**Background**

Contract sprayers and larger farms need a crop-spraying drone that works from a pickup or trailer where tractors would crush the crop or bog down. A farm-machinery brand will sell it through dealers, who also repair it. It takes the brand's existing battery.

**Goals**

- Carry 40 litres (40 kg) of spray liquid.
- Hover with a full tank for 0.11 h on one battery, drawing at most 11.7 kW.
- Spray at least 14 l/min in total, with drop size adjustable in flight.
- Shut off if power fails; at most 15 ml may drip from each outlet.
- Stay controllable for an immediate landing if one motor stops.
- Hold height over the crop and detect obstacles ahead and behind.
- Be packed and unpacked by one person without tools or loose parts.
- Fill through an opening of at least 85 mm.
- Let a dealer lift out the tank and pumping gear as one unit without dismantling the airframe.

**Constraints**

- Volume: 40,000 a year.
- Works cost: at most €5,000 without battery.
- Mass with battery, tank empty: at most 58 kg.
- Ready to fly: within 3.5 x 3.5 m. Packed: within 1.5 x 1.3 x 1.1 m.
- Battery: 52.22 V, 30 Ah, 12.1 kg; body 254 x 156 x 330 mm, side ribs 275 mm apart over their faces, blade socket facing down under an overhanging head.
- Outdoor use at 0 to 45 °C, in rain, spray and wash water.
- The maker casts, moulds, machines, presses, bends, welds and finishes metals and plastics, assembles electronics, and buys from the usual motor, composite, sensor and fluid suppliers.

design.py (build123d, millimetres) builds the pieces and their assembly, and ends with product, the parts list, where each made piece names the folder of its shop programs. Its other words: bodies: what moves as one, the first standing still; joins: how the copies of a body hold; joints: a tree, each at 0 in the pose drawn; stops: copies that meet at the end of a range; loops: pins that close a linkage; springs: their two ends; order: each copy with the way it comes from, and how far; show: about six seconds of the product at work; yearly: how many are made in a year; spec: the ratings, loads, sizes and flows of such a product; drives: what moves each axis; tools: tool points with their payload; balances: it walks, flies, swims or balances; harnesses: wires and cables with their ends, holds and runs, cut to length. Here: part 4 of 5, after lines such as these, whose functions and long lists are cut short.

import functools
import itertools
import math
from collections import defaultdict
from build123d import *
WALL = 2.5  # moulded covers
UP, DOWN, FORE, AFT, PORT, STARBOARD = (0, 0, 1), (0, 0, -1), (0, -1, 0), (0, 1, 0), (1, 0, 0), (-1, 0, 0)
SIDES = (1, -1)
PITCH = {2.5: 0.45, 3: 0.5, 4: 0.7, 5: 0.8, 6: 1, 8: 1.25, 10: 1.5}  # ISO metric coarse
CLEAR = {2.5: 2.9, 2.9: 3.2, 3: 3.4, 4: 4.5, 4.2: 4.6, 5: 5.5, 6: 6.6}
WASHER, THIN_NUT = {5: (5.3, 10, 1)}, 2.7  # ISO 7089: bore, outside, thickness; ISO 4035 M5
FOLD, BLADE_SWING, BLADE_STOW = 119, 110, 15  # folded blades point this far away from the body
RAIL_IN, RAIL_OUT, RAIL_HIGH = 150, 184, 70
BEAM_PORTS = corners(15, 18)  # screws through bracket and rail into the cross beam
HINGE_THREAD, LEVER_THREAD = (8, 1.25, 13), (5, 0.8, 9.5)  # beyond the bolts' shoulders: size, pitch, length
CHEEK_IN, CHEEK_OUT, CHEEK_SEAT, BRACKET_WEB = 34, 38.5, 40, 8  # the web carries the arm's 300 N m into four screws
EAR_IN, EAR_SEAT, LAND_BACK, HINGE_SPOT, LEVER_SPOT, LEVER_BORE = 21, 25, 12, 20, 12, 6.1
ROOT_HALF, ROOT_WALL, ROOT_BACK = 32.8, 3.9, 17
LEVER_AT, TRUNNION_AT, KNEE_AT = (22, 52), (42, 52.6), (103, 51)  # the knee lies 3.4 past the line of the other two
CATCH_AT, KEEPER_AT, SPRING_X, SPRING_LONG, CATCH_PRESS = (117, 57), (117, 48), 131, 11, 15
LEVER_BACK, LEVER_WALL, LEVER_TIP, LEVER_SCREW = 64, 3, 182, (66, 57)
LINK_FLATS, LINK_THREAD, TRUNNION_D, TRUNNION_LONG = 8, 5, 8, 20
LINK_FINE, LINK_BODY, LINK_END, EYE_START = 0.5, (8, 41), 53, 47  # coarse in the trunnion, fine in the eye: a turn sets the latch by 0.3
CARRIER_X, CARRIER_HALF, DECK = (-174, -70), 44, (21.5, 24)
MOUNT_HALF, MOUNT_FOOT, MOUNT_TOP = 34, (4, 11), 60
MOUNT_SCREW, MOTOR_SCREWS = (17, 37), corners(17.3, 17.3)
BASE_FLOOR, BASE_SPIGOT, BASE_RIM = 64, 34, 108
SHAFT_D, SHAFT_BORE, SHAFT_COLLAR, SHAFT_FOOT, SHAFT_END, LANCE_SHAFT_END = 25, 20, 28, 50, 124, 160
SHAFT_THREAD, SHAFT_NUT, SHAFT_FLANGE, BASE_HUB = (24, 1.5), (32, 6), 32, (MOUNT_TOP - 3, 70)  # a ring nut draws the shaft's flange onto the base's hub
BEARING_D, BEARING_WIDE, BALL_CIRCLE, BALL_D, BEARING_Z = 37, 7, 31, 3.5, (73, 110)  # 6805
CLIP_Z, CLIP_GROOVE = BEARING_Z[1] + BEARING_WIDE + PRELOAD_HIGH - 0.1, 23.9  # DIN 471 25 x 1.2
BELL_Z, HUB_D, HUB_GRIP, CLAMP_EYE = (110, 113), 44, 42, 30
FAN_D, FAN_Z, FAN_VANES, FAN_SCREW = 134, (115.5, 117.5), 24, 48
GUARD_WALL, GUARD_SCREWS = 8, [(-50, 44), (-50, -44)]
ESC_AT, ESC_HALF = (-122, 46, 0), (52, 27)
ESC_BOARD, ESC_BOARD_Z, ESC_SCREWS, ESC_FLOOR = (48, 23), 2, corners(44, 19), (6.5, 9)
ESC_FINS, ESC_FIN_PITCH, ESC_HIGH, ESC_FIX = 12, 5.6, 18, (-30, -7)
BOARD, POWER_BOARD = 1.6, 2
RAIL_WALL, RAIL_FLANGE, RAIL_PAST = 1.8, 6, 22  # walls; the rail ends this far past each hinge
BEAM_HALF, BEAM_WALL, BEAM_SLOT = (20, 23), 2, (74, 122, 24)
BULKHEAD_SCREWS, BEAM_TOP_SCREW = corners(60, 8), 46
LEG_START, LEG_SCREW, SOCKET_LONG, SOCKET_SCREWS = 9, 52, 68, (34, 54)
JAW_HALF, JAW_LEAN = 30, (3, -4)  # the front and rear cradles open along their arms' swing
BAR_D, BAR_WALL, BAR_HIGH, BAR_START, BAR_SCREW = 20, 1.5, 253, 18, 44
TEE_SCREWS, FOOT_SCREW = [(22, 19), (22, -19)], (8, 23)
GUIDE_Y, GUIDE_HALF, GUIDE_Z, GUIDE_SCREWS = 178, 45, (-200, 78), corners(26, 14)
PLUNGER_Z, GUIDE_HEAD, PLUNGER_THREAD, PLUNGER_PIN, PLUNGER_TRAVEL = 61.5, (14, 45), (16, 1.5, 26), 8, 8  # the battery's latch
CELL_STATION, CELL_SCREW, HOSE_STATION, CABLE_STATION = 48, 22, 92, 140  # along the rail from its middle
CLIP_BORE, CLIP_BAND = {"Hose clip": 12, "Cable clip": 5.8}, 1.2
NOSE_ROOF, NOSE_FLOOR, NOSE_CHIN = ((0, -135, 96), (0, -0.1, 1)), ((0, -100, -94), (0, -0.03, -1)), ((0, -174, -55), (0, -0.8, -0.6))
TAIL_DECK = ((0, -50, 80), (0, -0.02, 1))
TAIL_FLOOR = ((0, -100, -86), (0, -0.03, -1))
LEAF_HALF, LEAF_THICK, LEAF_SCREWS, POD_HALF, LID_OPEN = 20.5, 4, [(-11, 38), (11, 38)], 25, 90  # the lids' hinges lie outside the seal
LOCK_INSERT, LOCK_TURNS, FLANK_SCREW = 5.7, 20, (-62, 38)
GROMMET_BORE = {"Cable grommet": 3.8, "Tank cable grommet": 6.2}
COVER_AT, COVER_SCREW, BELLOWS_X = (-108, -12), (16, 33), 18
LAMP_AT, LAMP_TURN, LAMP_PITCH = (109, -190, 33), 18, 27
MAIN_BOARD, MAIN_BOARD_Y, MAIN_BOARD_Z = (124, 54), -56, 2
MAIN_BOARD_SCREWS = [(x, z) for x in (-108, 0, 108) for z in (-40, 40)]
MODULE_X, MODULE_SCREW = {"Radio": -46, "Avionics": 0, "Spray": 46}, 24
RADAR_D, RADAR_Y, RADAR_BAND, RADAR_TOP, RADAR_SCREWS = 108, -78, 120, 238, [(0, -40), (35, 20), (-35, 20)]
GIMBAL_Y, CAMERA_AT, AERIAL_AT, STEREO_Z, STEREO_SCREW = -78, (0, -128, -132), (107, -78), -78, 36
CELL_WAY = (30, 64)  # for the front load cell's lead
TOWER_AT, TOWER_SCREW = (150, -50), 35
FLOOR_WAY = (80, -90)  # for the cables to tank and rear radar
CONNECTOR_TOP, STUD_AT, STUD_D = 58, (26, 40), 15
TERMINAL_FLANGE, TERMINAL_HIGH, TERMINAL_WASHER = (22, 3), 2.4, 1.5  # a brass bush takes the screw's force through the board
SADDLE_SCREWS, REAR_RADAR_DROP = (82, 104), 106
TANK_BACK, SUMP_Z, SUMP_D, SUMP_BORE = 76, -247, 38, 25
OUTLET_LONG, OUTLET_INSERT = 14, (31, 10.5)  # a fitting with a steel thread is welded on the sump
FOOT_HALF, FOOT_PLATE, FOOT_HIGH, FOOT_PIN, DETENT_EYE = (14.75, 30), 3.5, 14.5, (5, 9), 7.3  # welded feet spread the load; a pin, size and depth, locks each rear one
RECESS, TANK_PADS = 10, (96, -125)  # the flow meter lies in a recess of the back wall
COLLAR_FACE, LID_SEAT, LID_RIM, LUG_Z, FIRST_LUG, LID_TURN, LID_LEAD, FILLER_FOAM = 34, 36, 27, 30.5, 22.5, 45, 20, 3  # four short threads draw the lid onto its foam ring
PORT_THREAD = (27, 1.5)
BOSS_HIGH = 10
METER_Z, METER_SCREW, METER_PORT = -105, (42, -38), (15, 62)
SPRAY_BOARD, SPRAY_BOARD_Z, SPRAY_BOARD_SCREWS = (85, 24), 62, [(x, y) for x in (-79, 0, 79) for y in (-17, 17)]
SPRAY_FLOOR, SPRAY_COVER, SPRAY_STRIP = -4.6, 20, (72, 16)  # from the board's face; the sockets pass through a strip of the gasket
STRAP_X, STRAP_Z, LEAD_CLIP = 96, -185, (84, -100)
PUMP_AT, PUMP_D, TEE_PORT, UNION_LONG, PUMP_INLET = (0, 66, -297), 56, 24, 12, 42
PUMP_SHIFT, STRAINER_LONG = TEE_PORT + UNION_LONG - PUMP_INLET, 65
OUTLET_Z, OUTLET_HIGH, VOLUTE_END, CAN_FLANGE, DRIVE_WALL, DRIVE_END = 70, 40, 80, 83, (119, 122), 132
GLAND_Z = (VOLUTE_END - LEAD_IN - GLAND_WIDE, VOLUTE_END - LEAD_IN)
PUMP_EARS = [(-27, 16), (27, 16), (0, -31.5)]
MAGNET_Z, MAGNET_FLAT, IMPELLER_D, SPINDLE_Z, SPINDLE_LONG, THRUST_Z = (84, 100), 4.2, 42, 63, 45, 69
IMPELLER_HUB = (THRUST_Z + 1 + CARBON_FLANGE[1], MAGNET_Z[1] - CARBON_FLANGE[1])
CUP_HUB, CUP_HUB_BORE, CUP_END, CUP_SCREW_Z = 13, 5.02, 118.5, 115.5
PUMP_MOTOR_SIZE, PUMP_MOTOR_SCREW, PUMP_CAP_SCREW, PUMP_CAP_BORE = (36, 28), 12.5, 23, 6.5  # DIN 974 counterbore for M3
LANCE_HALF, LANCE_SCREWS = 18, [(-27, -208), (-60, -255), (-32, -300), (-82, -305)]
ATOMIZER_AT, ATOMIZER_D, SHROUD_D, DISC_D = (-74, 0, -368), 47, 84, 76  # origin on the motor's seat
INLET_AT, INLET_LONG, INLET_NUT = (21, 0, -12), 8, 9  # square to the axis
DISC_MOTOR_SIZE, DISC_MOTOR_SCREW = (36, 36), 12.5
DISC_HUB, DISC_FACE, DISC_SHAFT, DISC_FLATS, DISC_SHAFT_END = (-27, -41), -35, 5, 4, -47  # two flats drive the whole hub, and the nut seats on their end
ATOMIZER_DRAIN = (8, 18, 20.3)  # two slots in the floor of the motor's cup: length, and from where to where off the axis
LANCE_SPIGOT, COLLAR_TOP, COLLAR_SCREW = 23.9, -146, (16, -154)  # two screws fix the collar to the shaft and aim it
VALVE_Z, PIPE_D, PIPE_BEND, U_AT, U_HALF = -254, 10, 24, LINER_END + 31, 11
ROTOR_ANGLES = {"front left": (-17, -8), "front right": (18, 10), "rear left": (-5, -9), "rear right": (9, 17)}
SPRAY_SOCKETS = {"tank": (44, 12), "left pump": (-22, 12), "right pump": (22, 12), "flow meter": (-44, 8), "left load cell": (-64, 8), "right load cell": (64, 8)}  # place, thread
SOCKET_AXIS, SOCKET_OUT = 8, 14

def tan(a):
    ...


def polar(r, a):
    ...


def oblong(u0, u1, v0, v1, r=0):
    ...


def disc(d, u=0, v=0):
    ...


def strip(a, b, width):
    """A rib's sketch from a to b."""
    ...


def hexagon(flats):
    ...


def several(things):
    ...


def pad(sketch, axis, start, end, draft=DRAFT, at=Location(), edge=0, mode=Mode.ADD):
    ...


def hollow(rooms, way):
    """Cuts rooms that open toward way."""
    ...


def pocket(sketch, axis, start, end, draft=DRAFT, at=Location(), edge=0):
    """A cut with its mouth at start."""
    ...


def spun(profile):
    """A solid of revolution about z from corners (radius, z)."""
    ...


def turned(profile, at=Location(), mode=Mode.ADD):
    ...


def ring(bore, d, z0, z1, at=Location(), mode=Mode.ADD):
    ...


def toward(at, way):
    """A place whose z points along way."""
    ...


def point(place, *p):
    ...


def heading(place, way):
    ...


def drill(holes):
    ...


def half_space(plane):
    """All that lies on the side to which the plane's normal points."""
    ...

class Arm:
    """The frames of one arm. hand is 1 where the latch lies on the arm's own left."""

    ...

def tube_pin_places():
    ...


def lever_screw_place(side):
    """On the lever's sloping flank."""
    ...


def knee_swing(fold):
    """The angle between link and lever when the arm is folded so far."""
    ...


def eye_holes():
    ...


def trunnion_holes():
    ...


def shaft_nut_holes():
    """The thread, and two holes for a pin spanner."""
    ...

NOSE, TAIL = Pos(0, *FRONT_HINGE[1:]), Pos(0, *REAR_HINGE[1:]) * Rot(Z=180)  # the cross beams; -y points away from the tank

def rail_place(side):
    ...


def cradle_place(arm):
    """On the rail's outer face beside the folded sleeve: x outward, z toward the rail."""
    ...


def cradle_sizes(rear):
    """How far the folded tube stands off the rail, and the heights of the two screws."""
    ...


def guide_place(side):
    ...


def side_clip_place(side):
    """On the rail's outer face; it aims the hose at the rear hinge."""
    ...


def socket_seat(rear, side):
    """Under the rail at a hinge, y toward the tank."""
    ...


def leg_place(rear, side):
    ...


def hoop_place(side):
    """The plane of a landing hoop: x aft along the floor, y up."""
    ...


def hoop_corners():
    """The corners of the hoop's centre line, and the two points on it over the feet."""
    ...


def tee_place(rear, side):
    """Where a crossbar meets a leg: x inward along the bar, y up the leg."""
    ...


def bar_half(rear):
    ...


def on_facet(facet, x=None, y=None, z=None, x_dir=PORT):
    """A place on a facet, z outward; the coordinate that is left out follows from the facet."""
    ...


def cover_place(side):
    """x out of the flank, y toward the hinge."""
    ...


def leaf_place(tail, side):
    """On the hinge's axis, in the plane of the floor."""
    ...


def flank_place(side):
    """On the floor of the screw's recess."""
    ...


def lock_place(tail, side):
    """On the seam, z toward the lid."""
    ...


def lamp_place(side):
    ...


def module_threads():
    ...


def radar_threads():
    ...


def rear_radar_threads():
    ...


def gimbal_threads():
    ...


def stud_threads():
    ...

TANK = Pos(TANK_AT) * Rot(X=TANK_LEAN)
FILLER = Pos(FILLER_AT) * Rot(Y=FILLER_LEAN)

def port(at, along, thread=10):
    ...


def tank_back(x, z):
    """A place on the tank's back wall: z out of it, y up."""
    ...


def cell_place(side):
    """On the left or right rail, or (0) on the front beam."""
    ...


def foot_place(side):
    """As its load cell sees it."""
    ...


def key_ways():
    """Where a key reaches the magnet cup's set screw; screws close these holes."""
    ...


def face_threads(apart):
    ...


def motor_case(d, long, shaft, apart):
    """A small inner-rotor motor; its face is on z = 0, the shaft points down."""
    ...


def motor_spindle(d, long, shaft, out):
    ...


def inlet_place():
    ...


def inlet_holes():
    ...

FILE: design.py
def make_atomizer_housing(machined=True):
    """Of aluminium: the liquid under its floor cools the motor."""
    r, (long, near, far) = ATOMIZER_D / 2, ATOMIZER_DRAIN
    with BuildPart() as part:
        turned([(0, 38), (r + 0.9, 38), (r + 0.9, 36.3), (r, 36), (r, -21), (SHROUD_D / 2, -23, 2), (SHROUD_D / 2, -28.8), (SHROUD_D / 2 - 2.2, -29), (0, -29)])  # hangs in the lance by its rim
        pad(disc(16), "z", -2, INLET_LONG, 2, inlet_place())
        pocket(disc(ATOMIZER_D - 3), "z", 38, 0, 1.6)
        hollow(spun([(0, -3), (r - 2.8, -3), (r - 2, -24.6), (SHROUD_D / 2 - 2.4, -25.4), (SHROUD_D / 2 - 2.2, -29), (0, -29)]), DOWN)
        pocket([disc(8), *(disc(CLEAR[3], 0, side * DISC_MOTOR_SCREW) for side in SIDES)], "z", -3, 0, 0)
        pocket([oblong(-long / 2, long / 2, side * near, side * far, 1) for side in SIDES], "z", 0, -3, 2)  # what runs down the lance drains onto the disc
        pocket(disc(8.6), "z", INLET_LONG, -2.5, 3, inlet_place())
        if machined:
            drill(inlet_holes())
    return part.part


def make_atomizer_motor():
    return motor_case(*DISC_MOTOR_SIZE, DISC_SHAFT, DISC_MOTOR_SCREW)


def make_atomizer_motor_shaft():
    with BuildPart() as part:
        add(motor_spindle(*DISC_MOTOR_SIZE, DISC_SHAFT, -DISC_HUB[1]))
        pocket([oblong(side * DISC_FLATS / 2, side * DISC_SHAFT, -3, 3) for side in SIDES], "z", *DISC_HUB, 0)
        ring(0, 4, DISC_SHAFT_END, DISC_HUB[1])
    return part.part


def make_spray_disc():
    r, (top, foot), flat = DISC_D / 2, DISC_HUB, DISC_FLATS / 2 + 0.03
    with BuildPart() as part:
        turned([(0, top), (4, top), (4.6, -33), (r, -33), (r, DISC_FACE), (4.6, DISC_FACE), (4, foot), (0, foot)])
        pad([strip(polar(12, 15 * k), polar(r - 5, 15 * k), 1) for k in range(24)], "z", -33, -31.4, 0)
        pad([strip(polar(r - 3, 15 * k + 7.5), polar(r - 0.5, 15 * k + 7.5), 1.4) for k in range(24)], "z", -33, -30.2, 0)  # teeth that break the drops again
        for mouth in DISC_HUB:
            pocket(disc(DISC_SHAFT + 0.05) & oblong(-flat, flat, -3, 3), "z", mouth, DISC_FACE, 0)
    return part.part


def make_u_fitting():
    """At the tube's end; both hose nuts point to -x."""
    with BuildPart() as part:
        bend = Rot(X=90) * (Solid.make_torus(U_HALF, 7.5) - Solid.make_torus(U_HALF, 4))
        add(bend & half_space(Plane.YZ))
        pad([Pos(0, side * U_HALF) * Rot(Z=30) * hexagon(18) for side in SIDES], "x", 0, -16, 0)
        pocket([disc(8, 0, side * U_HALF) for side in SIDES], "x", -16, 0, 0)
        pocket(disc(PIPE_D, 0, -U_HALF), "x", -16, -2, 0)
    return part.part


def make_lance_pipe():
    """From the U-fitting down through the lower motor's hollow shaft to the valve."""
    with BuildPart() as part:
        with BuildLine(Plane.XZ) as path:
            FilletPolyline((0, VALVE_Z + 24), (0, -U_HALF), (U_AT - 2, -U_HALF), radius=PIPE_BEND)
        with BuildSketch(Plane.XY.offset(VALVE_Z + 24)):
            Circle(PIPE_D / 2)
            Circle(PIPE_D / 2 - 1, mode=Mode.SUBTRACT)
        sweep(path=path.wire())
    return part.part


# ---------------------------------------------------------------- list of pieces
BLACK, GREY, DARK, BLACK_METAL = "#1c1c1e plastic", "#8f9296 plastic", "#4c4e52 plastic", "#1a1a1c paint"
NYLON, CASTING = "PA6-GF30", "aluminium A380"
PIECES = {}


def made(material, finish, *names, **more):
    PIECES.update({name: {"folder": name.split(",")[0].lower().replace(" ", "_"), "material": material, "finish": finish, **more} for name in names})


def bought(name, sold_as, finish, material, grams, threads=(), **more):
    PIECES[name] = {"bought": sold_as, "finish": finish, "material": material, "grams": grams, **({"threads": list(threads)} if threads else {}), **more}


def male(d, pitch, start, end):
    return {"male": True, "d": d, "pitch": pitch, "from": [0, 0, start], "to": [0, 0, end]}


def female(holes):
    return [{"male": False, "d": h["tap"], "pitch": h.get("pitch") or PITCH[h["tap"]], "from": list(h["at"]), "to": list(Vector(h["at"]) + Vector(h["along"]) * h["tap_depth"])} for h in holes if "tap" in h]


made("aluminium 6063-T6", "black anodised aluminium", "Left side rail", "Right side rail", "Cross beam", "Front crossbar", "Rear crossbar")
made("aluminium 6061-T6", BLACK_METAL, "Landing hoop")
made(CASTING, BLACK_METAL, "Front left hinge bracket", "Front right hinge bracket", "Rear left hinge bracket", "Rear right hinge bracket", "Latch lever", "Motor base", "Motor bell", "Atomizer housing", "Pump drive housing")
made(CASTING, "#2e3032 paint", "Controller case")
made(CASTING, "aluminium", "Motor mount")
made("aluminium 7075-T6", "aluminium", "Motor shaft", "Lance shaft", threads=[male(*SHAFT_THREAD, SHAFT_FOOT, BASE_HUB[0] + 0.5)])
made("aluminium 7075-T6", "black anodised aluminium", "Pivot sleeve")
made("aluminium 6061-T6", "aluminium", "Shaft nut, thread lock", threads=female(shaft_nut_holes()))
made("aluminium 6061-T6", "aluminium", "Magnet cup")
made("aluminium 6061-T6", "black anodised aluminium", "Propeller clamp")
made("stainless steel 303", "stainless steel", "Latch link", threads=[male(LINK_THREAD, 0.8, -4, 6), male(LINK_THREAD, LINK_FINE, LINK_BODY[1] + 1.5, LINK_END)])
made("stainless steel 303", "stainless steel", "Latch eye", threads=female(eye_holes()))
made("stainless steel 420", "stainless steel", "Latch trunnion", threads=female(trunnion_holes()))
made(NYLON, "#2b2b2d plastic", "Rear arm root", "Front left arm root", "Front right arm root")
made(NYLON, BLACK, "Leg socket A", "Leg socket B", "Tee clamp cap", "Tee clamp base", "Front arm cradle", "Rear arm cradle", "Battery guide", "Controller carrier", "Controller lid", "Motor fan", "Safety catch",
     "Radar saddle", "Lance collar", "Lance cover", "Lance body", "Pump end cap", "Pump strap", "Spray board base", "Spray board cover")
made(NYLON, "#ececec plastic", "Blade CW", "Blade CCW", "Blade core CW", "Blade core CCW")
made("PA6", BLACK, "Wear sleeve", "Foot half")
made("foam", "#333335 plastic", "Left mount guard", "Right mount guard")
made("ASA", GREY, "Nose shell", "Nose lid", "Tail shell", "Tail lid", "Antenna cap")
made("ASA", DARK, "Side cover")
made(NYLON, GREY, "Lid hinge")
made("PC-ABS", BLACK, "Nose bulkhead", "Tail bulkhead")
made("PC", "clear", "Controller lens")
made("rubber EPDM", "black rubber", "Bellows", "Controller gasket", "Spray board gasket")
made("HDPE", "#ece8e2 plastic", "Tank", "Tank boss", "Tank foot", "Tank outlet")
made("HDPE", "#4a4440 plastic", "Filler collar")
made("PP", "#4a4440 plastic", "Filler lid")
made("PP-GF30", BLACK, "Sump tee", "Pump housing", "Pump shell", "Impeller", "Spray disc")
made("FR4", "#16321f plastic", "Controller board", "Front board", "Power board", "Spray board")

MOTOR = "frameless brushless outrunner motor 100 x 33, 48 KV, 52 V 4000 W, sensorless"
PUMP_MOTOR, DISC_MOTOR = "brushless motor 36 x 28 with driver and Hall sensors, 52 V 120 W", "sealed brushless motor 36 x 36 with driver and Hall sensors, 52 V 350 W"
SUPPLY_SOCKET = "sealed board socket with face seal, 2 poles 90 A and 4 signal poles"
PLUNGER, DETENT_PIN = "index plunger M16x1.5, pin 8, travel 8, no rest position", "detent pin 5 x 30 with ring, stainless, 12 kN double shear"
STRAINER = "star-knob plug M27x1.5 with EPDM seal and 50-mesh strainer"
COUPLING, GIMBAL = "magnetic coupling 36 x 16, 8 poles, 0.4 N m", "FPV camera on a tilt gimbal with motor and encoder, 12 V 3 W"
CONNECTOR, FRONT_RADAR, REAR_RADAR, LAMP = "battery blade connector 60 V 300 A", "front phased-array radar 12 V 10 W", "rear phased-array radar 12 V 10 W", "twin LED headlamp 12 V 6 W"
for word in ("left", "right"):
    bought(f"Front {word} arm tube", f"carbon fibre tube 50 x 46 x 767, slotted and drilled, {word} hand", "#2f2f31 plastic", "carbon fibre", 345)
    bought(f"Rear {word} arm tube", f"carbon fibre tube 50 x 46 x 746, slotted and drilled, {word} hand", "#2f2f31 plastic", "carbon fibre", 335)
bought("Tube stud", "round-head grooved pin 4 x 6, stainless, ISO 8746", "stainless steel", "stainless steel 303", 1)
bought("Hinge bush", "flanged composite bush 10 x 12 x 17, flange 18, steel back, bronze and PTFE lining", "steel", "steel", 5)
bought("Catch spring", "compression spring 5 x 0.6, free length 15, stainless", "stainless steel", "stainless steel 304", 0.3)
bought("Motor stator", MOTOR, "steel", "steel", 520)
bought("Motor winding", MOTOR, "copper", "copper", 250)
bought("Motor rotor", MOTOR, "#2c2c2e paint", "steel", 300)
bought("Wave spring", "nested wave spring 25.2 x 28.6, three turns, free height 2.4, 300 N at 1.8", "stainless steel", "stainless spring steel 301", 1.4)
bought("Motor circlip", "shaft circlip DIN 471 25 x 1.2", "blackened steel", "spring steel", 2, flexible=True)
bought("Disc spring pair", "two disc springs DIN 2093 C, 28 x 14.2 x 0.8, 800 N, face to face", "stainless steel", "stainless spring steel 301", 5.7)
bought("Hinge bolt", "hexagon shoulder bolt 10 x 80, M8, 12.9, zinc flake", "steel", "steel", 64, [male(*HINGE_THREAD[:2], -2 * CHEEK_SEAT, -2 * CHEEK_SEAT - HINGE_THREAD[2])])
bought("Lever bolt", "hexagon shoulder bolt 6 x 50, M5, 12.9, zinc flake", "steel", "steel", 15, [male(*LEVER_THREAD[:2], -2 * EAR_SEAT, -2 * EAR_SEAT - LEVER_THREAD[2])])
bought("Knee pin", "hardened dowel pin 4 m6 x 28, stainless C1, ISO 8734", "stainless steel", "stainless steel 420", 2.8)
bought("Keeper pin", "grooved pin 3 x 16, stainless, ISO 8745", "stainless steel", "stainless steel 303", 0.9)
bought("Lid pin", "grooved pin 4 x 50, stainless, ISO 8745", "stainless steel", "stainless steel 303", 5)
bought("Rail spacer", "aluminium round spacer M5 x 32, plain, outside 10", "aluminium", "aluminium", 5)
bought("Filler gasket", "closed-cell EPDM foam ring 100 x 110 x 3", "black rubber", "foam", 0.7)
bought("Vent valve", "umbrella valve 15, for a 3 mm hole", "black rubber", "rubber FKM", 0.4)
bought("Impeller bush", "flanged carbon graphite bush 4 x 6 x 10, flange 8, resin impregnated", BLACK, "graphite", 0.3)
bought("Thrust washer", "lapped alumina thrust washer 4.1 x 9 x 0.8", "#f1eee4 plastic", "ceramic Al2O3", 0.2)
bought("Friction washer", "acetal thrust washer 14.3 x 30 x 1", "#d9ccb0 plastic", "acetal (POM)", 0.8)
bought("Thermal pad", "soft silicone thermal pad 28 x 38 x 0.8, 6 W/mK", "#7fa6c8 plastic", "silicone", 2.5)
bought("Supply socket", SUPPLY_SOCKET, BLACK, "PBT-GF30", 11)
bought("Supply socket seal", SUPPLY_SOCKET, "black rubber", "silicone", 0.2)
bought("Supply plug", "sealed angled plug, 2 poles 90 A and 4 signal poles", BLACK, "PBT-GF30", 13)
bought("Terminal bush", "solder-in power terminal for an M6 screw, tinned brass, 350 A", "brass", "brass", 12)
bought("Terminal washer", "conical spring washer DIN 6796, 6.4 x 14 x 1.5, free height 2", "steel", "spring steel", 1.4)
bought("Phase socket", "sealed 3-pole motor socket 60 A", BLACK, "PBT-GF30", 9)
bought("Phase plug", "sealed 3-pole motor plug 60 A", BLACK, "PBT-GF30", 10)
bought("Battery", "lithium battery 14S 52.22 V 30 Ah with protection board, thermistor, fuse and power switch", "#3b3d40 plastic", "PC", 12100)
bought("Plunger body", PLUNGER, "zinc steel", "zinc steel", 35, [male(*PLUNGER_THREAD[:2], -1, -PLUNGER_THREAD[2])])
bought("Plunger pin", PLUNGER, BLACK, "steel pin, blackened, with a pa6 knob", 35)
bought("Battery connector", CONNECTOR, GREY, "PBT-GF30", 60)
bought("Battery contacts", CONNECTOR, "brass", "brass", 150, female(stud_threads()))
bought("Hose clip", "nylon P-clip 12", BLACK, "PA6", 1.2)
bought("Cable clip", "nylon P-clip 5", BLACK, "PA6", 0.7)
for unit, grams in (("Avionics", 160), ("Radio", 70), ("Spray", 55)):
    bought(f"{unit} module", f"{unit.lower()} control module 12 V 4 W", "#2e3032 paint", "aluminium", grams, female(module_threads()))
bought("Front radar", FRONT_RADAR, GREY, "PC", 420)
bought("Front radar base", FRONT_RADAR, DARK, "aluminium", 180, female(radar_threads()))
bought("Rear radar", REAR_RADAR, "#66686b plastic", "PC", 420)
bought("Rear radar base", REAR_RADAR, BLACK_METAL, "aluminium", 180, female(rear_radar_threads()))
bought("Headlamp", LAMP, BLACK, "aluminium", 20)
bought("Headlamp lens", LAMP, "chrome", "PC", 1)
bought("Stereo camera", "stereo camera bar 12 V 2 W", "#2a2b2d paint", "aluminium", 90)
bought("Gimbal fork", GIMBAL, "#2a2b2d paint", "aluminium", 90, female(gimbal_threads()))
bought("Gimbal camera", GIMBAL, "#3a3b3d paint", "aluminium", 55)
bought("Radio antenna", "rod antenna 2.4 and 5.8 GHz, M6 stud", BLACK, "ABS", 10, [male(6, 1, 0, -10)])
bought("Satellite antenna", "GNSS RTK receiver with helical antenna 12 V 1 W", "copper", "ABS", 25)
bought("Rail load cell", "load cell 50 kg with cross-drilled steel cone", BLACK_METAL, "aluminium", 45)
bought("Front load cell", "load cell 50 kg with cross-drilled steel cone, wide foot", BLACK_METAL, "aluminium", 75)
bought("Flow meter", "two-channel electromagnetic flow meter 12 V 1 W", BLACK, "PP", 210)
bought("Swivel union", "swivel union M27x1.5 with fluted nut and EPDM seals", BLACK, "PP", 30, [male(*PORT_THREAD, 0, -7), male(*PORT_THREAD, UNION_LONG, UNION_LONG + 7)])
bought("Drain plug", STRAINER, BLACK, "PP", 22, [male(*PORT_THREAD, 0, -7)])
bought("Strainer", STRAINER, "#2f5fa8 plastic", "PP", 5)
bought("Outlet insert", "moulded-in threaded insert M27x1.5 x 10.5, stainless", "stainless steel", "stainless steel 316", 17, female([port((0, 0, 0), UP)]))
bought("Detent pin", DETENT_PIN, "stainless steel", "stainless steel 303", 7)
bought("Detent ring", DETENT_PIN, "stainless steel", "stainless steel 304", 1)
bought("Power socket", "sealed M12 power socket, 4 poles 12 A, angled, for boards", BLACK, "PA6-GF30", 9)
bought("Signal socket", "sealed M8 socket, 4 poles 4 A, angled, for boards", BLACK, "PA6-GF30", 4)
bought("Hose elbow", "swivel elbow M10x1 with nut for 12 mm hose", BLACK, "PP", 7, [male(10, 1, 0, -7)])
bought("Hose fitting", "straight fitting M10x1 with nut for 12 mm hose", BLACK, "PP", 4, [male(10, 1, 0, -7)])
bought("U fitting", "U-fitting with two nuts, for 12 and 10 mm hose", "#d8d8d4 plastic", "PP", 12)
bought("Lance pipe", "preformed nylon hose 10 x 8", "#d8d8d4 plastic", "PA12", 8, flexible=True)
bought("Pump spindle", "stainless dowel pin 4 x 45, A4", "stainless steel", "stainless steel 316", 4)
for grommet_name, grommet_bore in GROMMET_BORE.items():
    bought(grommet_name, f"rubber grommet for a 10 mm hole, 10 x {grommet_bore:.0f}, 2.5 mm panel", "black rubber", "rubber EPDM", 0.6)
for word, cut in (("Nose", 880), ("Tail", 840), ("Cover", 195)):
    bought(f"{word} seal", f"closed-cell EPDM foam tape 3 x 2, self-adhesive, {cut} long", "black rubber", "foam", cut / 1000)
bought("Inner magnet", COUPLING, "steel", "steel", 30)
bought("Outer magnet", COUPLING, "steel", "steel", 45)
bought("Pump motor", PUMP_MOTOR, "aluminium", "steel", 95, female(face_threads(PUMP_MOTOR_SCREW)))
bought("Pump motor shaft", PUMP_MOTOR, "steel", "steel", 35)
bought("Atomizer motor", DISC_MOTOR, "aluminium", "steel", 115, female(face_threads(DISC_MOTOR_SCREW)))
bought("Atomizer motor shaft", DISC_MOTOR, "stainless steel", "stainless steel 316", 45, [male(4, 0.7, DISC_HUB[1], DISC_SHAFT_END)])
bought("Solenoid valve", "solenoid valve 12 V 4 W, normally closed, with nuts for 10 and 12 mm hose", BLACK, "PP", 95)
PIECES["Motor bearing inner"] = PIECES["Motor bearing outer"] = {"bought": "BEARING 6805"}  # sealed on both sides, clearance C3

# ---------------------------------------------------------------- where each copy goes, in the order of assembly
PLACES, BODIES = defaultdict(list), defaultdict(list, frame=[])
ORDER, JOINS, JOINTS, LOOPS, STOPS, SPRINGS, DRIVES = ([] for _ in range(7))
STANDARDS = {"ISO4762": "Cap screw {}, nylon patch", "ISO4026": "Set screw {}, nylon patch", "FOOT": "Rubber buffer {}", "TAPPING": "Tapping screw {}", "ISO10511": "Lock nut {}", "ISO2338": "Pin {}", "ORING": "O-ring {}",
             "ISO7089": "Washer {}", "ISO4035": "Thin nut {}", "INSERT": "Threaded insert {}"}
ARMS = [Arm(rear, side) for rear in (False, True) for side in SIDES]


def copies(name, piece):
    return [place * piece for place in PLACES[name]]


def listed(vector):
    return [round(v, 4) for v in vector]


class Bench:
    """Pieces that are put together in turn: on the aircraft, or aside as a named group."""

    def __init__(self, name=None, body="frame"):
        self.name, self.body, self.steps = name, body, [] if name else ORDER

    def copy(self, piece, place, body=None):
        kind, _, size = piece.partition(" ")
        if kind in STANDARDS:
            PIECES[STANDARDS[kind].format(size)], piece = {"bought": piece}, STANDARDS[kind].format(size)
        PLACES[piece].append(place)
        BODIES[body or self.body].append(name := f"{piece}-{len(PLACES[piece])}")
        return name

    def step(self, names, way=None, travel=0, **more):
        if way is not None:
            more |= {"from": listed(way), "travel": travel}
        self.steps.append({"put": several(names), **more})
        return names

    def put(self, piece, place, way=None, travel=0, body=None, **joins):
        """way: where it comes from, in the piece's own axes. joins: kind=copy."""
        name = self.step(self.copy(piece, place, body), way and heading(place, way), travel)
        JOINS.extend([name, other, how] for how, others in joins.items() for other in several(others))
        return name

    def screws(self, standard, frame, spots, way=UP, body=None, room=2):
        """Screws or nuts that bear at these spots of the frame and come from way, all in one step."""
        length = float((standard.split("x") + [12])[1])
        names = [self.copy(standard, frame * toward(spot, way), body) for spot in spots]
        return self.step(names, heading(frame, way), length + room)

    def unit(self, parts, place, way=None, travel=0):
        """The parts of one bought unit, each with its body, in one step."""
        return self.step([self.copy(piece, place, body) for piece, body in parts.items()], way and heading(place, way), travel)

    def fit(self, group, way=None, travel=0, **more):
        ORDER.append({"group": group.name, "steps": group.steps})
        return self.step("@" + group.name, way, travel, **more)


def joint(kind, name, on, place, axis=UP, **more):
    JOINTS.append({"name": name, "type": kind, "on": on, "moves": name, "at": listed(place.position), "axis": listed(heading(place, axis)), **more})


hinge = functools.partial(joint, "hinge")


def drive(joint, by, rated, peak, rpm):
    DRIVES.append({"joint": joint, "by": by, "rated": rated, "peak": peak, "speed": 6 * rpm, "brake": False})


LINE = Bench()


def build_frame():
    LINE.put("Left side rail", rail_place(1))
    for end in (NOSE, TAIL):
        LINE.step(LINE.copy("Cross beam", end), STARBOARD, 20)
    LINE.put("Right side rail", rail_place(-1), STARBOARD, 20)
    for arm in ARMS:
        out = (arm.side, 0, 0)
        for y, z in BEAM_PORTS:
            LINE.put("Rail spacer", toward((arm.side * (RAIL_IN + RAIL_WALL), arm.hinge.position.Y + y, arm.hinge.position.Z + z), out), UP, 35)
        arm.bracket = LINE.step(LINE.copy(f"{arm.name.capitalize()} hinge bracket", arm.hinge), out, 20)
        for standard, seat in (("ISO7089 M5", BRACKET_WEB), ("ISO4762 M5x60", BRACKET_WEB + 1)):
            LINE.screws(standard, Pos(0, *tuple(arm.hinge.position)[1:]), [(arm.side * (RAIL_OUT + seat), *p) for p in BEAM_PORTS], out)
        arm.cradle = LINE.put("Rear arm cradle" if arm.rear else "Front arm cradle", cradle_place(arm), PORT, 20)
        LINE.screws("TAPPING 4.2x9.5", cradle_place(arm), [(3.5, 0, h) for h in cradle_sizes(arm.rear)[1]], PORT)
        jaws = [cradle_place(arm) * Pos(cradle_sizes(arm.rear)[0], 0) * Rot(Y=-JAW_LEAN[arm.rear]) * Rot(X=turn) * Pos(10.5, 16, JAW_HALF) * Rot(X=2) * Pos(0, -8, 0) for turn in (0, 180)]
        for jaw in jaws:  # the folded arm clicks in behind two rubber buffers
            LINE.put("FOOT 10x3", jaw, PORT, 30, glue=arm.cradle)
    for side in SIDES:
        LINE.put("Battery guide", guide_place(side), PORT, 20)
        LINE.screws("TAPPING 4.2x9.5", guide_place(side), [(2.5, *p) for p in GUIDE_SCREWS], PORT, room=40)
        cell, clip = cell_place(side), rail_place(side) * Pos(0, HOSE_STATION, -RAIL_HIGH / 2) * Rot(Z=35 * side - 90)
        LINE.put("Rail load cell", cell, UP, 10)
        LINE.screws("ISO4762 M4x10", cell, [(0, way * CELL_SCREW, 4) for way in SIDES])
        LINE.put("Hose clip", clip, DOWN, 10)
        LINE.screws("ISO4762 M4x10", clip, [(0, 0, -2 * CLIP_BAND)], DOWN)
        LINE.put("Hose clip", side_clip_place(side), DOWN, 10)
        LINE.screws("TAPPING 4.2x9.5", side_clip_place(side), [(0, 0, -2 * CLIP_BAND)], DOWN)
    plunger = guide_place(1) * toward((-GUIDE_HEAD[0], 0, PLUNGER_Z), STARBOARD)
    LINE.unit({"Plunger body": None, "Plunger pin": "battery latch"}, plunger, UP, 36)
    joint("slide", "battery latch", "frame", plunger, range=[0, PLUNGER_TRAVEL])
    clip = rail_place(-1) * Pos(0, CABLE_STATION, -RAIL_HIGH / 2)
    LINE.put("Cable clip", clip, DOWN, 10)
    LINE.screws("ISO4762 M4x10", clip, [(0, 0, -2 * CLIP_BAND)], DOWN)
    LINE.put("Front load cell", cell_place(0), UP, 10)
    LINE.unit({"Battery connector": None, "Battery contacts": None}, TAIL, UP, 10)
    for end, word in ((NOSE, "Nose"), (TAIL, "Tail")):
        LINE.screws("TAPPING 4.2x9.5", end, [(side * BEAM_TOP_SCREW, 0, BEAM_HALF[1] + 4) for side in SIDES])
        LINE.put(f"{word} bulkhead", end, FORE, 50)
        LINE.screws("TAPPING 4.2x9.5", end, [(x, -BEAM_HALF[0] - 3.5, z) for x, z in BULKHEAD_SCREWS], FORE)
    LINE.put("Cable grommet", NOSE * toward((CELL_WAY[0], -BEAM_HALF[0] - WALL, CELL_WAY[1]), FORE), UP, 10)


def build_landing_gear():
    for side in SIDES:
        gear = Bench(f"{'left' if side > 0 else 'right'} landing gear")
        hoop = gear.put("Landing hoop", hoop_place(side))
        for rear, foot in zip((False, True), hoop_corners()[1]):
            leg, r = leg_place(rear, side), 17.5 - (LEG_SCREW + 4.5) * tan(0.6)
            gear.put("Leg socket A" if (side > 0) != rear else "Leg socket B", leg, UP, SOCKET_LONG)
            gear.screws("ISO4762 M4x40", leg, [(side * r, 0, -LEG_SCREW)], (side, 0, 0))
            gear.screws("ISO10511 M4", leg, [(-side * r, 0, -LEG_SCREW)], (-side, 0, 0))
            halves = [hoop_place(side) * Pos(foot) * Rot(Y=turn) for turn in (0, 180)]
            for half in halves:
                gear.put("Foot half", half, UP, 20, clamp=hoop)
            for half in halves:
                gear.screws("TAPPING 2.9x9.5", half, [(*FOOT_SCREW, 3)])
        LINE.fit(gear, heading(rail_place(side), DOWN), 40)
        for rear in (False, True):
            LINE.screws("ISO4762 M5x12", socket_seat(rear, side), [(0, s, -4) for s in SOCKET_SCREWS], DOWN)
    for rear in (False, True):
        tees = [(tee_place(rear, side), f"Landing hoop-{k + 1}") for k, side in enumerate(SIDES)]
        bar_place = tee_place(rear, -1) * Pos(bar_half(rear) + BAR_START, 0, 0)
        bar = LINE.put("Rear crossbar" if rear else "Front crossbar", bar_place, UP, 30)
        for tee, hoop in tees:
            LINE.put("Tee clamp base", tee, DOWN, 20, clamp=[hoop, bar])
            LINE.put("Tee clamp cap", tee, UP, 20, clamp=[hoop, bar])
            LINE.screws("TAPPING 2.9x16", tee, [(*p, 8) for p in TEE_SCREWS])
            LINE.screws("ISO4762 M4x35", tee, [(BAR_SCREW, 0, 13.5)])
            LINE.screws("ISO10511 M4", tee, [(BAR_SCREW, 0, -13.5)], DOWN)
    LINE.put("Radar saddle", REAR_BAR, DOWN, 20)
    LINE.unit({"Rear radar base": None, "Rear radar": None}, REAR_BAR * Pos(0, 0, -REAR_RADAR_DROP), DOWN, 20)
    LINE.screws("ISO4762 M4x80", REAR_BAR, [(x, 0, BAR_D / 2) for x in SADDLE_SCREWS])


def board_place(end):
    return end * Pos(0, MAIN_BOARD_Y, MAIN_BOARD_Z) * Rot(X=90)


def build_housing(tail):
    end, word = (TAIL, "Tail") if tail else (NOSE, "Nose")
    board, case, door = board_place(end), Bench(f"{word.lower()} housing"), Bench(f"{word.lower()} door", f"{word.lower()} lid")
    shell_copy = case.put(f"{word} shell", end, glue=f"{word} bulkhead-1")  # a bead of sealant
    case.put(f"{word} seal", end, FORE, 10, glue=shell_copy)
    for side in SIDES:
        leaf = end * leaf_place(tail, side)
        case.put(f"INSERT M3x{LOCK_INSERT}", end * lock_place(tail, side), UP, 10, press=shell_copy)
        case.put("Lid hinge", leaf, DOWN, 10)
        case.screws("ISO4762 M3x12", leaf, [(*p, -LEAF_THICK) for p in LEAF_SCREWS], DOWN)
        case.screws("ISO10511 M3", leaf, [(*p, WALL) for p in LEAF_SCREWS])
    lid_copy = door.put(f"{word} lid", end)
    if tail:
        stack, studs = Bench("power board with terminals"), [board * Pos(side * STUD_AT[0], STUD_AT[1] - MAIN_BOARD_Z) for side in SIDES]
        card = stack.put("Power board", board)
        for stud in studs:
            LINE.put(f"ORING {STUD_D}x1", stud * Pos(0, 0, MAIN_BOARD_Y + BEAM_HALF[0] + 1.5), UP, 40)
            stack.put("Terminal bush", stud, DOWN, 10, solder=card)
        LINE.fit(stack, heading(board, UP), 60)
        for stud in studs:
            LINE.put("Terminal washer", stud * Pos(0, 0, TERMINAL_HIGH), UP, 10)
            LINE.screws("ISO4762 M6x16", stud, [(0, 0, TERMINAL_HIGH + TERMINAL_WASHER)])
        for side in SIDES:
            tower = end * on_facet(TAIL_DECK, side * TOWER_AT[0], TOWER_AT[1])
            case.put("Satellite antenna", tower, UP, 10)
            case.put("Antenna cap", tower, UP, 70)
            case.screws("ISO4762 M3x10", tower, [(0, -TOWER_SCREW, 2.5)])
            case.screws("ISO10511 M3", tower, [(0, -TOWER_SCREW, -WALL)], DOWN)
            case.put("Tank cable grommet" if side > 0 else "Cable grommet", end * on_facet(TAIL_FLOOR, side * FLOOR_WAY[0], FLOOR_WAY[1]), UP, 10)
    else:
        stack = Bench("front board with modules")
        stack.put("Front board", board)
        for word_of, x in MODULE_X.items():
            stack.put(f"{word_of} module", board * Pos(x, 0, BOARD), UP, 10)
            stack.screws("ISO4762 M3x8", board, [(x, side * MODULE_SCREW, 0) for side in SIDES], DOWN)
        LINE.fit(stack, FORE, 60)
        roof, floor = end * on_facet(NOSE_ROOF, 0, RADAR_Y), end * on_facet(NOSE_FLOOR, 0, GIMBAL_Y)
        case.unit({"Front radar base": None, "Front radar": None}, end * Pos(0, RADAR_Y, 0), UP, 20)
        case.screws("ISO4762 M4x10", roof, [(*p, -WALL) for p in RADAR_SCREWS], DOWN)
        camera = case.unit({"Gimbal fork": None, "Gimbal camera": "camera tilt"}, end * Pos(CAMERA_AT), DOWN, 20)
        case.screws("ISO4762 M4x10", floor, [(side * 24, 0, -WALL) for side in SIDES], DOWN)
        hinge("camera tilt", "frame", end * Pos(CAMERA_AT), PORT, range=[-30, 90])
        drive("camera tilt", camera, 0.02, 0.05, 15)
        for side in SIDES:
            case.put("Radio antenna", floor * Pos(side * AERIAL_AT[0], 0, 0), UP, 14)
            case.screws("ISO10511 M6", floor, [(side * AERIAL_AT[0], 0, -WALL)], DOWN)
            lamp = end * lamp_place(side)
            parts = [door.copy("Headlamp", lamp), *(door.copy("Headlamp lens", lamp * Pos(way * LAMP_PITCH / 2, 0, 0)) for way in SIDES)]
            door.step(parts, heading(lamp, UP), 20)
            JOINS.append([parts[0], lid_copy, "glue"])
        stereo = end * on_facet(NOSE_CHIN, 0, None, STEREO_Z)
        door.put("Stereo camera", stereo, UP, 20)
        door.screws("ISO4762 M4x25", stereo, [(side * STEREO_SCREW, 0, 14) for side in SIDES])
        door.screws("ISO10511 M4", stereo, [(side * STEREO_SCREW, 0, -WALL) for side in SIDES], DOWN)
    LINE.screws("TAPPING 2.9x9.5", board, [(*p, POWER_BOARD if tail else BOARD) for p in MAIN_BOARD_SCREWS])
    LINE.fit(case, heading(end, FORE), 240)
    for side in SIDES:
        LINE.screws("TAPPING 2.9x9.5", end * flank_place(side), [(0, 0, 0)])
        if tail:  # these lie behind the bulkhead
            tower = end * on_facet(TAIL_DECK, side * TOWER_AT[0], TOWER_AT[1])
            LINE.screws("ISO4762 M3x10", tower, [(0, TOWER_SCREW, 2.5)])
            LINE.screws("ISO10511 M3", tower, [(0, TOWER_SCREW, -WALL)], DOWN)
        LINE.put("Cover seal", end * cover_place(side), PORT, 10, glue=shell_copy)
    return door


def close_housing(tail, door):
    end, undone = TAIL if tail else NOSE, {}
    for side in SIDES:
        LINE.step(LINE.copy("Side cover", end * cover_place(side)), path=[listed(heading(end * cover_place(side), move)) for move in ((34, 0, 0), (0, -80, 0))])
        LINE.screws("TAPPING 2.9x13", end * cover_place(side), [(4, COVER_SCREW[0], way * COVER_SCREW[1]) for way in SIDES], PORT)
    LINE.fit(door, path=[listed(heading(end, move)) for move in ((0, -4.5, 0), (0, 0, 7), (0, -60, 0))])
    hinge(door.body, "frame", end * leaf_place(tail, 1), PORT, range=[0, LID_OPEN], after=undone, holds_by="hand")
    for k, side in enumerate(SIDES, 1):
        leaf, lock, screw = f"Lid hinge-{2 * tail + k}", end * lock_place(tail, side), f"{door.body} screw {k}"
        LINE.put("Lid pin", end * leaf_place(tail, side) * toward((-side * POD_HALF, 0, 0), (side, 0, 0)), UP, 55, press=leaf)
        LINE.screws("ISO4762 M3x10", lock, [(0, 0, 4)], body=screw, room=20)
        undone[screw] = 360 * LOCK_TURNS
        joint("screw", screw, "frame", lock, pitch=PITCH[3], range=[0, undone[screw]], comes_out=True)
    STOPS.append({"joint": door.body, "at": LID_OPEN, "between": [door.steps[0]["put"][0], leaf]})


def build_rotor(arm, bench, level, half):
    """One motor; half is the head's frame, turned over for the lower one. In the field it is changed whole with its mount, whose screws an angled key reaches from the side."""
    rotor, names = f"{arm.name} {level} rotor", {"half": half}
    stator, bell = Bench(f"{arm.name} {level} stator", arm.body), Bench(f"{arm.name} {level} bell", rotor)
    base = stator.put("Motor base", half)
    shaft = names["shaft"] = stator.put("Lance shaft" if arm.rear and level == "lower" else "Motor shaft", half, UP, 60, press=base)
    stator.put("Shaft nut, thread lock", half * Pos(0, 0, BASE_HUB[0] - SHAFT_NUT[1]), DOWN, 12)
    core, names["winding"] = stator.unit({"Motor stator": None, "Motor winding": None}, half, UP, 100)
    JOINS.append([core, base, "glue"])
    bench.fit(stator, heading(half, UP), 20)
    bench.screws("ISO4762 M5x12", half, [(*p, BASE_FLOOR) for p in MOTOR_SCREWS])
    upright = arm.head * Rot(Z=ROTOR_ANGLES[arm.name][level == "lower"])
    turned_to = upright * Rot(X=180 * (level == "lower"))
    hub = bell.put("Motor bell", turned_to)
    can = bell.put("Motor rotor", turned_to, DOWN, 45, glue=hub)
    for z, way in zip(BEARING_Z, (DOWN, UP)):
        outer, inner = bell.unit({"Motor bearing outer": None, "Motor bearing inner": arm.body}, half * Pos(0, 0, z), way, 30)
        JOINS.append([outer, hub, "press"])
    bell.put("Motor fan", turned_to, UP, 30)
    bell.screws("ISO4762 M3x8", turned_to, [(0, side * FAN_SCREW, FAN_Z[1]) for side in SIDES])
    bench.fit(bell, heading(half, UP), 95)
    bench.put("Wave spring", half * Pos(0, 0, BEARING_Z[1] + BEARING_WIDE), UP, 50)
    bench.put("Motor circlip", half * Pos(0, 0, CLIP_Z + 0.1), UP, 50, snap=shaft)
    hinge(rotor, arm.body, upright * Pos(0, 0, BELL_Z[0] * (1 if level == "upper" else -1)))
    drive(rotor, [core, can], 9, 15, 2500)  # 0.2 N m an ampere; 92 kg hover on 8 N m at 1,500 rpm, and 4 kW give 15 N m at 2,100
    return {**names, "rotor": rotor, "upright": upright, "turned": turned_to, "sense": arm.hand * (1 if level == "upper" else -1), "up": 1 if level == "upper" else -1}


def build_controller(arm, level, names):
    controller = Bench(f"{arm.name} {level} controller", arm.body)
    esc = names["esc"] = names["half"] * Pos(ESC_AT) * Rot(X=-90)
    case = controller.put("Controller case", esc)
    controller.put("Controller lens", esc * Pos(-43, 0, ESC_FLOOR[1]), UP, 12, glue=case)
    controller.put("Thermal pad", esc, DOWN, 10, glue=case)  # self-adhesive
    card = Bench(f"{arm.name} {level} controller board", arm.body)
    names["board"] = card.put("Controller board", esc * Pos(0, 0, ESC_BOARD_Z))
    names["socket"] = card.put("Phase socket", esc * Pos(0, 0, ESC_BOARD_Z + BOARD), UP, 5, solder=names["board"])
    names["inlet"], _ = card.unit({"Supply socket": None, "Supply socket seal": None}, esc, DOWN, 25)
    JOINS.append([names["inlet"], names["board"], "solder"])
    card.step(card.copy("Controller gasket", esc), path=[listed(heading(esc, move)) for move in ((5, 0, 0), (0, 0, -25))])
    controller.fit(card, heading(esc, DOWN), 20)
    controller.put("Controller lid", esc, DOWN, 25)
    controller.screws("ISO4762 M2.5x10", esc, [(*p, -2) for p in ESC_SCREWS], DOWN)
    names["supply"] = controller.put("Supply plug", esc, DOWN, 20, snap=names["inlet"])  # on the harness, which is drawn out through the tube's slot
    LINE.fit(controller, heading(esc, UP), 40)
    for side in SIDES:
        LINE.screws("TAPPING 2.9x9.5", esc, [(ESC_FIX[0], side * DECK[1], ESC_FIX[1])], (0, side, 0), arm.body)
    names["plug"] = LINE.put("Phase plug", esc * Pos(0, 0, ESC_BOARD_Z + BOARD), PORT, 8, arm.body, snap=names["socket"])

def build_arm(arm):
    arm.body, lever, link, catch = (f"{arm.name} {word}" for word in ("arm fold", "latch lever", "latch link", "safety catch"))
    bench, latch = Bench(f"{arm.name} arm", arm.body), arm.latch
    root = arm.root_copy = bench.put("Rear arm root" if arm.rear else f"{arm.name.capitalize()} arm root", arm.root)
    for turn in (0, 180):
        bench.put("Hinge bush", latch * Rot(X=turn) * Pos(0, 0, ROOT_HALF), UP, 22, press=root)
    tube = arm.tube_copy = bench.put(f"{arm.name.capitalize()} arm tube", arm.tube, PORT, 90, glue=root)
    for place in tube_pin_places():
        bench.put("Tube stud", arm.root * place, UP, 10, press=root)
    slant = math.degrees(math.atan2(KNEE_AT[1] - TRUNNION_AT[1], KNEE_AT[0] - TRUNNION_AT[0]))
    trunnion = latch * Pos(*TRUNNION_AT) * Rot(Z=slant)
    bench.put("Latch trunnion", trunnion, UP, 25, link)
    rod = trunnion * Rot(Y=90) * Rot(Z=90)
    bench.put("Latch link", rod, UP, 12, link)
    bench.put(f"ISO4035 M{LINK_THREAD}x{LINK_FINE}", rod * Pos(0, 0, EYE_START - THIN_NUT), UP, 12, link)
    bench.put("Latch eye", rod, UP, 7, link)
    keeper = bench.put("Keeper pin", latch * Pos(*KEEPER_AT, -8), UP, 20, press=root)
    sleeve = bench.put("Wear sleeve", arm.sleeve * Rot(X=55 * arm.hand), PORT, 700, clamp=tube)
    bench.screws("TAPPING 2.9x13", arm.sleeve * Rot(X=55 * arm.hand), [(0, 5, -33)], AFT)
    halves = {"upper": arm.head, "lower": arm.head * Rot(X=180)}
    for half in halves.values():
        bench.put("Controller carrier", half, UP, 30, glue=tube)  # bonded as well as clamped by the mounts
    for half in halves.values():
        bench.put("Motor mount", half, UP, 30)
    for half in halves.values():
        bench.screws("ISO4762 M5x25", half, [(side * MOUNT_SCREW[0], side * MOUNT_SCREW[1], MOUNT_FOOT[1]) for side in SIDES])
    arm.rotors = [build_rotor(arm, bench, level, half) for level, half in halves.items()]
    LINE.fit(bench, heading(latch, PORT), 70)
    LINE.put("Hinge bolt", arm.hinge * Pos(0, 0, CHEEK_SEAT), UP, 95)
    LINE.screws("ISO10511 M8", arm.hinge, [(0, 0, -CHEEK_SEAT)], DOWN)
    grip, seat = Bench(lever, lever), latch * toward((SPRING_X, LEVER_BACK - LEVER_WALL, 0), FORE)
    handle = grip.put("Latch lever", latch)
    grip.screws("ISO4762 M3x4", latch * lever_screw_place(arm.hand), [(0, 0, 0)])
    spring = grip.put("Catch spring", seat, UP, 20)
    hook = grip.put("Safety catch", latch, FORE, 20, catch)
    grip.put("ISO2338 3x28", latch * Pos(*CATCH_AT, -14), UP, 32, press=handle)
    LINE.fit(grip, path=[listed(heading(latch, move)) for move in ((3, 0, 0), (0, 30, 0))])
    pivot = (LEVER_AT[0], arm.hand * LEVER_AT[1])
    LINE.put("Lever bolt", arm.hinge * Pos(*pivot, EAR_SEAT), UP, 62)
    LINE.screws("ISO10511 M5", arm.hinge, [(*pivot, -EAR_SEAT)], DOWN)
    LINE.put("Knee pin", latch * Pos(*KNEE_AT, -14), UP, 32, lever, press=handle)
    end = TAIL if arm.rear else NOSE
    arm.cover = end * cover_place(-arm.side if arm.rear else arm.side)
    arm.bellows = LINE.put("Bellows", arm.cover * Rot(Z=-1) * Plane((BELLOWS_X, 22.1, 0), x_dir=PORT, z_dir=AFT).location, DOWN, 40)
    for level, names in zip(halves, arm.rotors):
        build_controller(arm, level, names)
    arm.parked, arm.tucked = ({r["rotor"]: 90 - arm.hand * out - stands for r, stands in zip(arm.rotors, ROTOR_ANGLES[arm.name])} for out in (90 if arm.rear else BLADE_STOW, BLADE_STOW + 3))
    arm.freed = {r["rotor"].replace("rotor", f"blade {k}"): 90 * (-1) ** k for r in arm.rotors for k in (1, 2)} | {catch: CATCH_PRESS}
    arm.stowed = {link: math.floor(10 * knee_swing(FOLD)) / 10}
    first = arm.first = arm.parked | arm.freed
    if arm.rear:  # all blades of a side are folded first, then the front arm, then the rear one over it
        front = ARMS[ARMS.index(arm) - 2]
        front.first |= first
        first |= front.first | front.stowed
    hinge(arm.body, "frame", latch, DOWN, range=[0, FOLD], after=first)
    hinge(lever, "frame", latch * Pos(*LEVER_AT), holds_by=[hook, keeper])
    hinge(link, lever, latch * Pos(*KNEE_AT), range=[0, arm.stowed[link]], after=first)
    hinge(catch, lever, latch * Pos(*CATCH_AT), range=[0, CATCH_PRESS])
    LOOPS.append({"between": [link, arm.body], "at": listed(trunnion.position), "axis": listed(heading(latch, UP))})
    STOPS.extend([{"joint": arm.body, "at": 0, "between": [root, arm.bracket]}, {"joint": arm.body, "at": FOLD, "between": [sleeve, arm.cradle]}])
    STOPS.append({"joint": catch, "at": 0, "between": [hook, handle]})
    SPRINGS.append({"copy": spring, "from": [lever, listed(seat.position)], "to": [catch, listed(point(seat, 0, 0, SPRING_LONG))]})


def build_pump(side, bench):
    name = f"{'left' if side > 0 else 'right'} pump"
    place = TANK * Pos(PUMP_AT) * Plane((0, 0, 0), x_dir=(0, side, 0), z_dir=(side, 0, 0)).location * Pos(0, 0, PUMP_SHIFT)
    wet, dry, wheel = Bench(name), Bench(f"{name} drive"), Bench(f"{name} wheel", name)
    can = wet.put("Pump shell", place)
    wet.put("Pump spindle", place * Pos(0, 0, SPINDLE_Z), DOWN, 45, press=can)
    impeller = wheel.put("Impeller", place)
    for z, way in zip(IMPELLER_HUB, (DOWN, UP)):
        wheel.put("Impeller bush", place * toward((0, 0, z), way), UP, 20, press=impeller)
    wheel.put("Inner magnet", place, UP, 20, press=impeller)
    wet.fit(wheel, heading(place, DOWN), 40)
    wet.put("Thrust washer", place * Pos(0, 0, THRUST_Z), DOWN, 10)
    wet.put("ORING 48x2", place * Pos(0, 0, sum(GLAND_Z) / 2), DOWN, 20)
    wet.put("Pump housing", place, DOWN, 20)
    dry.put("Pump drive housing", place)
    motor = dry.unit({"Pump motor": None, "Pump motor shaft": name}, place * Pos(0, 0, DRIVE_WALL[1]), UP, 35)
    dry.screws("ISO4762 M3x8", place, [(0, way * PUMP_MOTOR_SCREW, DRIVE_WALL[0]) for way in SIDES], DOWN)
    cup = dry.put("Magnet cup", place, DOWN, 40, name)
    dry.screws("ISO4026 M3x4", place, [(6, 0, CUP_SCREW_Z)], PORT, name)
    dry.put("Outer magnet", place, DOWN, 20, name, glue=cup)
    wet.fit(dry, heading(place, UP), 35)
    wet.screws("TAPPING 2.9x16", place, [(*p, CAN_FLANGE + 3) for p in PUMP_EARS])
    wet.put("Hose elbow", elbow_place(side), UP, 10)
    bench.put("Swivel union", place * Pos(0, 0, PUMP_INLET - UNION_LONG), UP, 10)
    bench.fit(wet, heading(place, UP), 10)
    bench.step(bench.copy("Pump strap", TANK * Pos(side * STRAP_X, *PUMP_AT[1:])), heading(place, UP), 70)
    bench.screws("TAPPING 2.9x13", tank_back(side * STRAP_X, STRAP_Z), [(0, 0, BOSS_HIGH + 4)])
    for way_in in key_ways():
        bench.screws("ISO4762 M4x6", place * way_in, [(0, 0, 0)])
    bench.put("Pump end cap", place * Pos(0, 0, DRIVE_END), UP, 20)
    bench.screws("ISO4762 M3x10", place, [(way * PUMP_CAP_SCREW, 0, DRIVE_END + 3) for way in SIDES])
    hinge(name, "frame", place * Pos(0, 0, DRIVE_WALL[1]))  # impeller and motor are two rotors, which the magnets turn as one
    drive(name, motor, 0.1, 0.25, 9000)
    return place


def elbow_place(side):
    return TANK * Pos(PUMP_AT) * Pos(side * (OUTLET_Z + PUMP_SHIFT), 0, OUTLET_HIGH) * Rot(Z=90 + 65 * side)


def spray_place():
    """The spray board's face."""
    return tank_back(0, SPRAY_BOARD_Z) * Pos(0, 0, BOSS_HIGH + WALL - SPRAY_FLOOR)


def build_spray_board(bench):
    card, face, sockets = Bench("spray board with sockets"), spray_place(), {}
    board = card.put("Spray board", face * Pos(0, 0, -BOARD))
    for name, (x, d) in SPRAY_SOCKETS.items():
        sockets[name] = card.put("Power socket" if d == 12 else "Signal socket", face * Pos(x, -SPRAY_BOARD[1]), UP, 5, solder=board)
    card.step(card.copy("Spray board gasket", face), path=[listed(heading(face, move)) for move in ((0, -SOCKET_OUT, 0), (0, 0, -25))])
    bench.put("Spray board base", face, UP, 10)
    bench.fit(card, heading(face, UP), 30)
    bench.put("Spray board cover", face, UP, 30)
    bench.screws("TAPPING 2.9x16", face, [(*p, 2) for p in SPRAY_BOARD_SCREWS], room=20)
    return sockets


def build_filler(bench, tank):
    place, cap = TANK * FILLER, Bench("filler lid with valve", "filler lid")
    collar = bench.put("Filler collar", place * Rot(Z=FIRST_LUG), UP, 25, weld=tank)
    lid_copy = cap.put("Filler lid", place)
    gasket = cap.put("Filler gasket", place * Pos(0, 0, LID_SEAT - FILLER_FOAM), DOWN, 12, press=lid_copy)  # stretched over the lid's spigot
    cap.put("Vent valve", place, DOWN, 25, snap=lid_copy)
    bench.fit(cap, path=[listed(heading(place, UP) * rise) for rise in (LID_LEAD * LID_TURN / 360, 12)], lead=LID_LEAD, at=listed(place.position))
    joint("screw", cap.body, "frame", place * Pos(0, 0, COLLAR_FACE), pitch=LID_LEAD, range=[0, LID_TURN], comes_out=True, holds_by=[gasket, collar])


def build_tank():
    """The whole spray system is built on the tank, and lifts out with it once two pins, three plugs and two hose nuts are off."""
    bench, outlet, mouth = Bench("spray tank"), Bench("tank outlet"), TANK * Pos(0, 0, SUMP_Z - OUTLET_LONG)
    tank = bench.put("Tank", TANK)
    outlet.put("Tank outlet", mouth, UP, 15, overmould=outlet.put("Outlet insert", mouth), weld=tank)
    bench.fit(outlet, heading(mouth, DOWN), 10)
    meter, board = tank_back(0, METER_Z) * Pos(0, 0, -RECESS), tank_back(0, SPRAY_BOARD_Z)
    meter_spots = [(side * METER_SCREW[0], METER_SCREW[1]) for side in SIDES]
    clips = [tank_back(side * LEAD_CLIP[0], LEAD_CLIP[1]) * Rot(Z=90 - 90 * side) for side in SIDES]
    for place in [*clips, *(meter * Pos(*p) for p in meter_spots), *(board * Pos(*p) for p in SPRAY_BOARD_SCREWS), *(tank_back(side * STRAP_X, STRAP_Z) for side in SIDES)]:
        bench.put("Tank boss", place, UP, 5, weld=tank)
    cells = {1: "Rail load cell-1", -1: "Rail load cell-2", 0: "Front load cell-1"}
    feet = {side: bench.put("Tank foot", cell_place(side) * foot_place(side), DOWN, 5, weld=tank, rests=cell) for side, cell in cells.items()}
    build_filler(bench, tank)
    for clip in clips:
        bench.put("Cable clip", clip * Pos(0, 0, BOSS_HIGH) * Rot(X=180), DOWN, 10)
        bench.screws("TAPPING 2.9x9.5", clip, [(0, 0, BOSS_HIGH + 2 * CLIP_BAND)])
    bench.put("Flow meter", meter * Pos(0, 0, BOSS_HIGH), UP, 10)
    bench.screws("TAPPING 2.9x13", meter, [(*p, BOSS_HIGH + 4.5) for p in meter_spots])
    bench.put("Swivel union", mouth * Rot(X=180), UP, 10)
    bench.put("Sump tee", TANK * Pos(PUMP_AT), DOWN, 10)
    bench.unit({"Drain plug": None, "Strainer": None}, TANK * Pos(PUMP_AT) * toward((0, TEE_PORT, 0), AFT), UP, STRAINER_LONG + 10)
    pumps, sockets = {side: build_pump(side, bench) for side in SIDES}, build_spray_board(bench)
    LINE.fit(bench, UP, 520)
    for side in SIDES:
        eye = cell_place(side) * foot_place(side) * Plane((side * FOOT_HALF[0], 0, -FOOT_PIN[1]), x_dir=(0, side, 0), z_dir=(side, 0, 0)).location
        pin, pull = LINE.copy("Detent pin", eye), LINE.copy("Detent ring", eye * Pos(0, 0, DETENT_EYE) * Rot(X=90) * Pos(0, 0, -DETENT_EYE))
        LINE.step([pin, pull], heading(eye, UP), 40)
        JOINS.append([pin, feet[side], "snap"])
    return pumps, sockets


def build_lance(arm):
    name, head, seat = f"{arm.name} spray disc", arm.head, arm.head * Pos(ATOMIZER_AT)
    atomizer = Bench(f"{arm.name} atomizer", arm.body)
    arm.atomizer = atomizer.put("Atomizer housing", seat)
    arm.inlet = atomizer.put("Hose fitting", seat * inlet_place() * Pos(0, 0, INLET_LONG), UP, 12)
    arm.disc_motor = atomizer.unit({"Atomizer motor": None, "Atomizer motor shaft": name}, seat, UP, 90)
    atomizer.screws("ISO4762 M3x8", seat, [(0, side * DISC_MOTOR_SCREW, -3) for side in SIDES], DOWN)
    atomizer.put("Spray disc", seat, DOWN, 25, name)
    atomizer.screws("ISO10511 M4", seat, [(0, 0, DISC_HUB[1])], DOWN, name)
    pipe = LINE.step(LINE.copy("Lance pipe", head, arm.body), in_place="threaded")
    arm.u_fitting = LINE.put("U fitting", head * Pos(U_AT, 0, 0), PORT, 20, arm.body, press=pipe)  # here and at the valve a union nut grips the pipe
    collar = LINE.put("Lance collar", head, DOWN, 90, arm.body)
    for side in SIDES:
        LINE.screws("ISO4762 M4x6", head, [(0, side * COLLAR_SCREW[0], COLLAR_SCREW[1])], (0, side, 0), arm.body)
    arm.valve = LINE.put("Solenoid valve", head * Pos(0, 0, VALVE_Z), DOWN, 20, arm.body, press=pipe)
    back = LINE.put("Lance body", head, FORE, 30, arm.body, clamp=collar)
    arm.lance_open = LINE.fit(atomizer, heading(head, AFT), 60)
    JOINS.append([back, arm.atomizer, "clamp"])
    LINE.put("Lance cover", head, AFT, 30, arm.body, clamp=[collar, arm.atomizer])
    LINE.screws("TAPPING 2.9x13", head, [(x, 3.5, z) for x, z in LANCE_SCREWS], AFT, arm.body)
    hinge(name, arm.body, seat)
    drive(name, arm.disc_motor, 0.2, 0.3, 14000)  # it throws 5.7 litres a minute at full speed, and the nozzle's 8 litres at 9,900 rpm


def build_guard(arm):
    LINE.put("Left mount guard", arm.head, AFT, 80, arm.body)
    LINE.put("Right mount guard", arm.head, FORE, 80, arm.body)
    LINE.screws("ISO4762 M4x30", arm.head, [(x, 12, z) for x, z in GUARD_SCREWS], AFT, arm.body)
    LINE.screws("ISO10511 M4", arm.head, [(x, -12, z) for x, z in GUARD_SCREWS], FORE, arm.body)
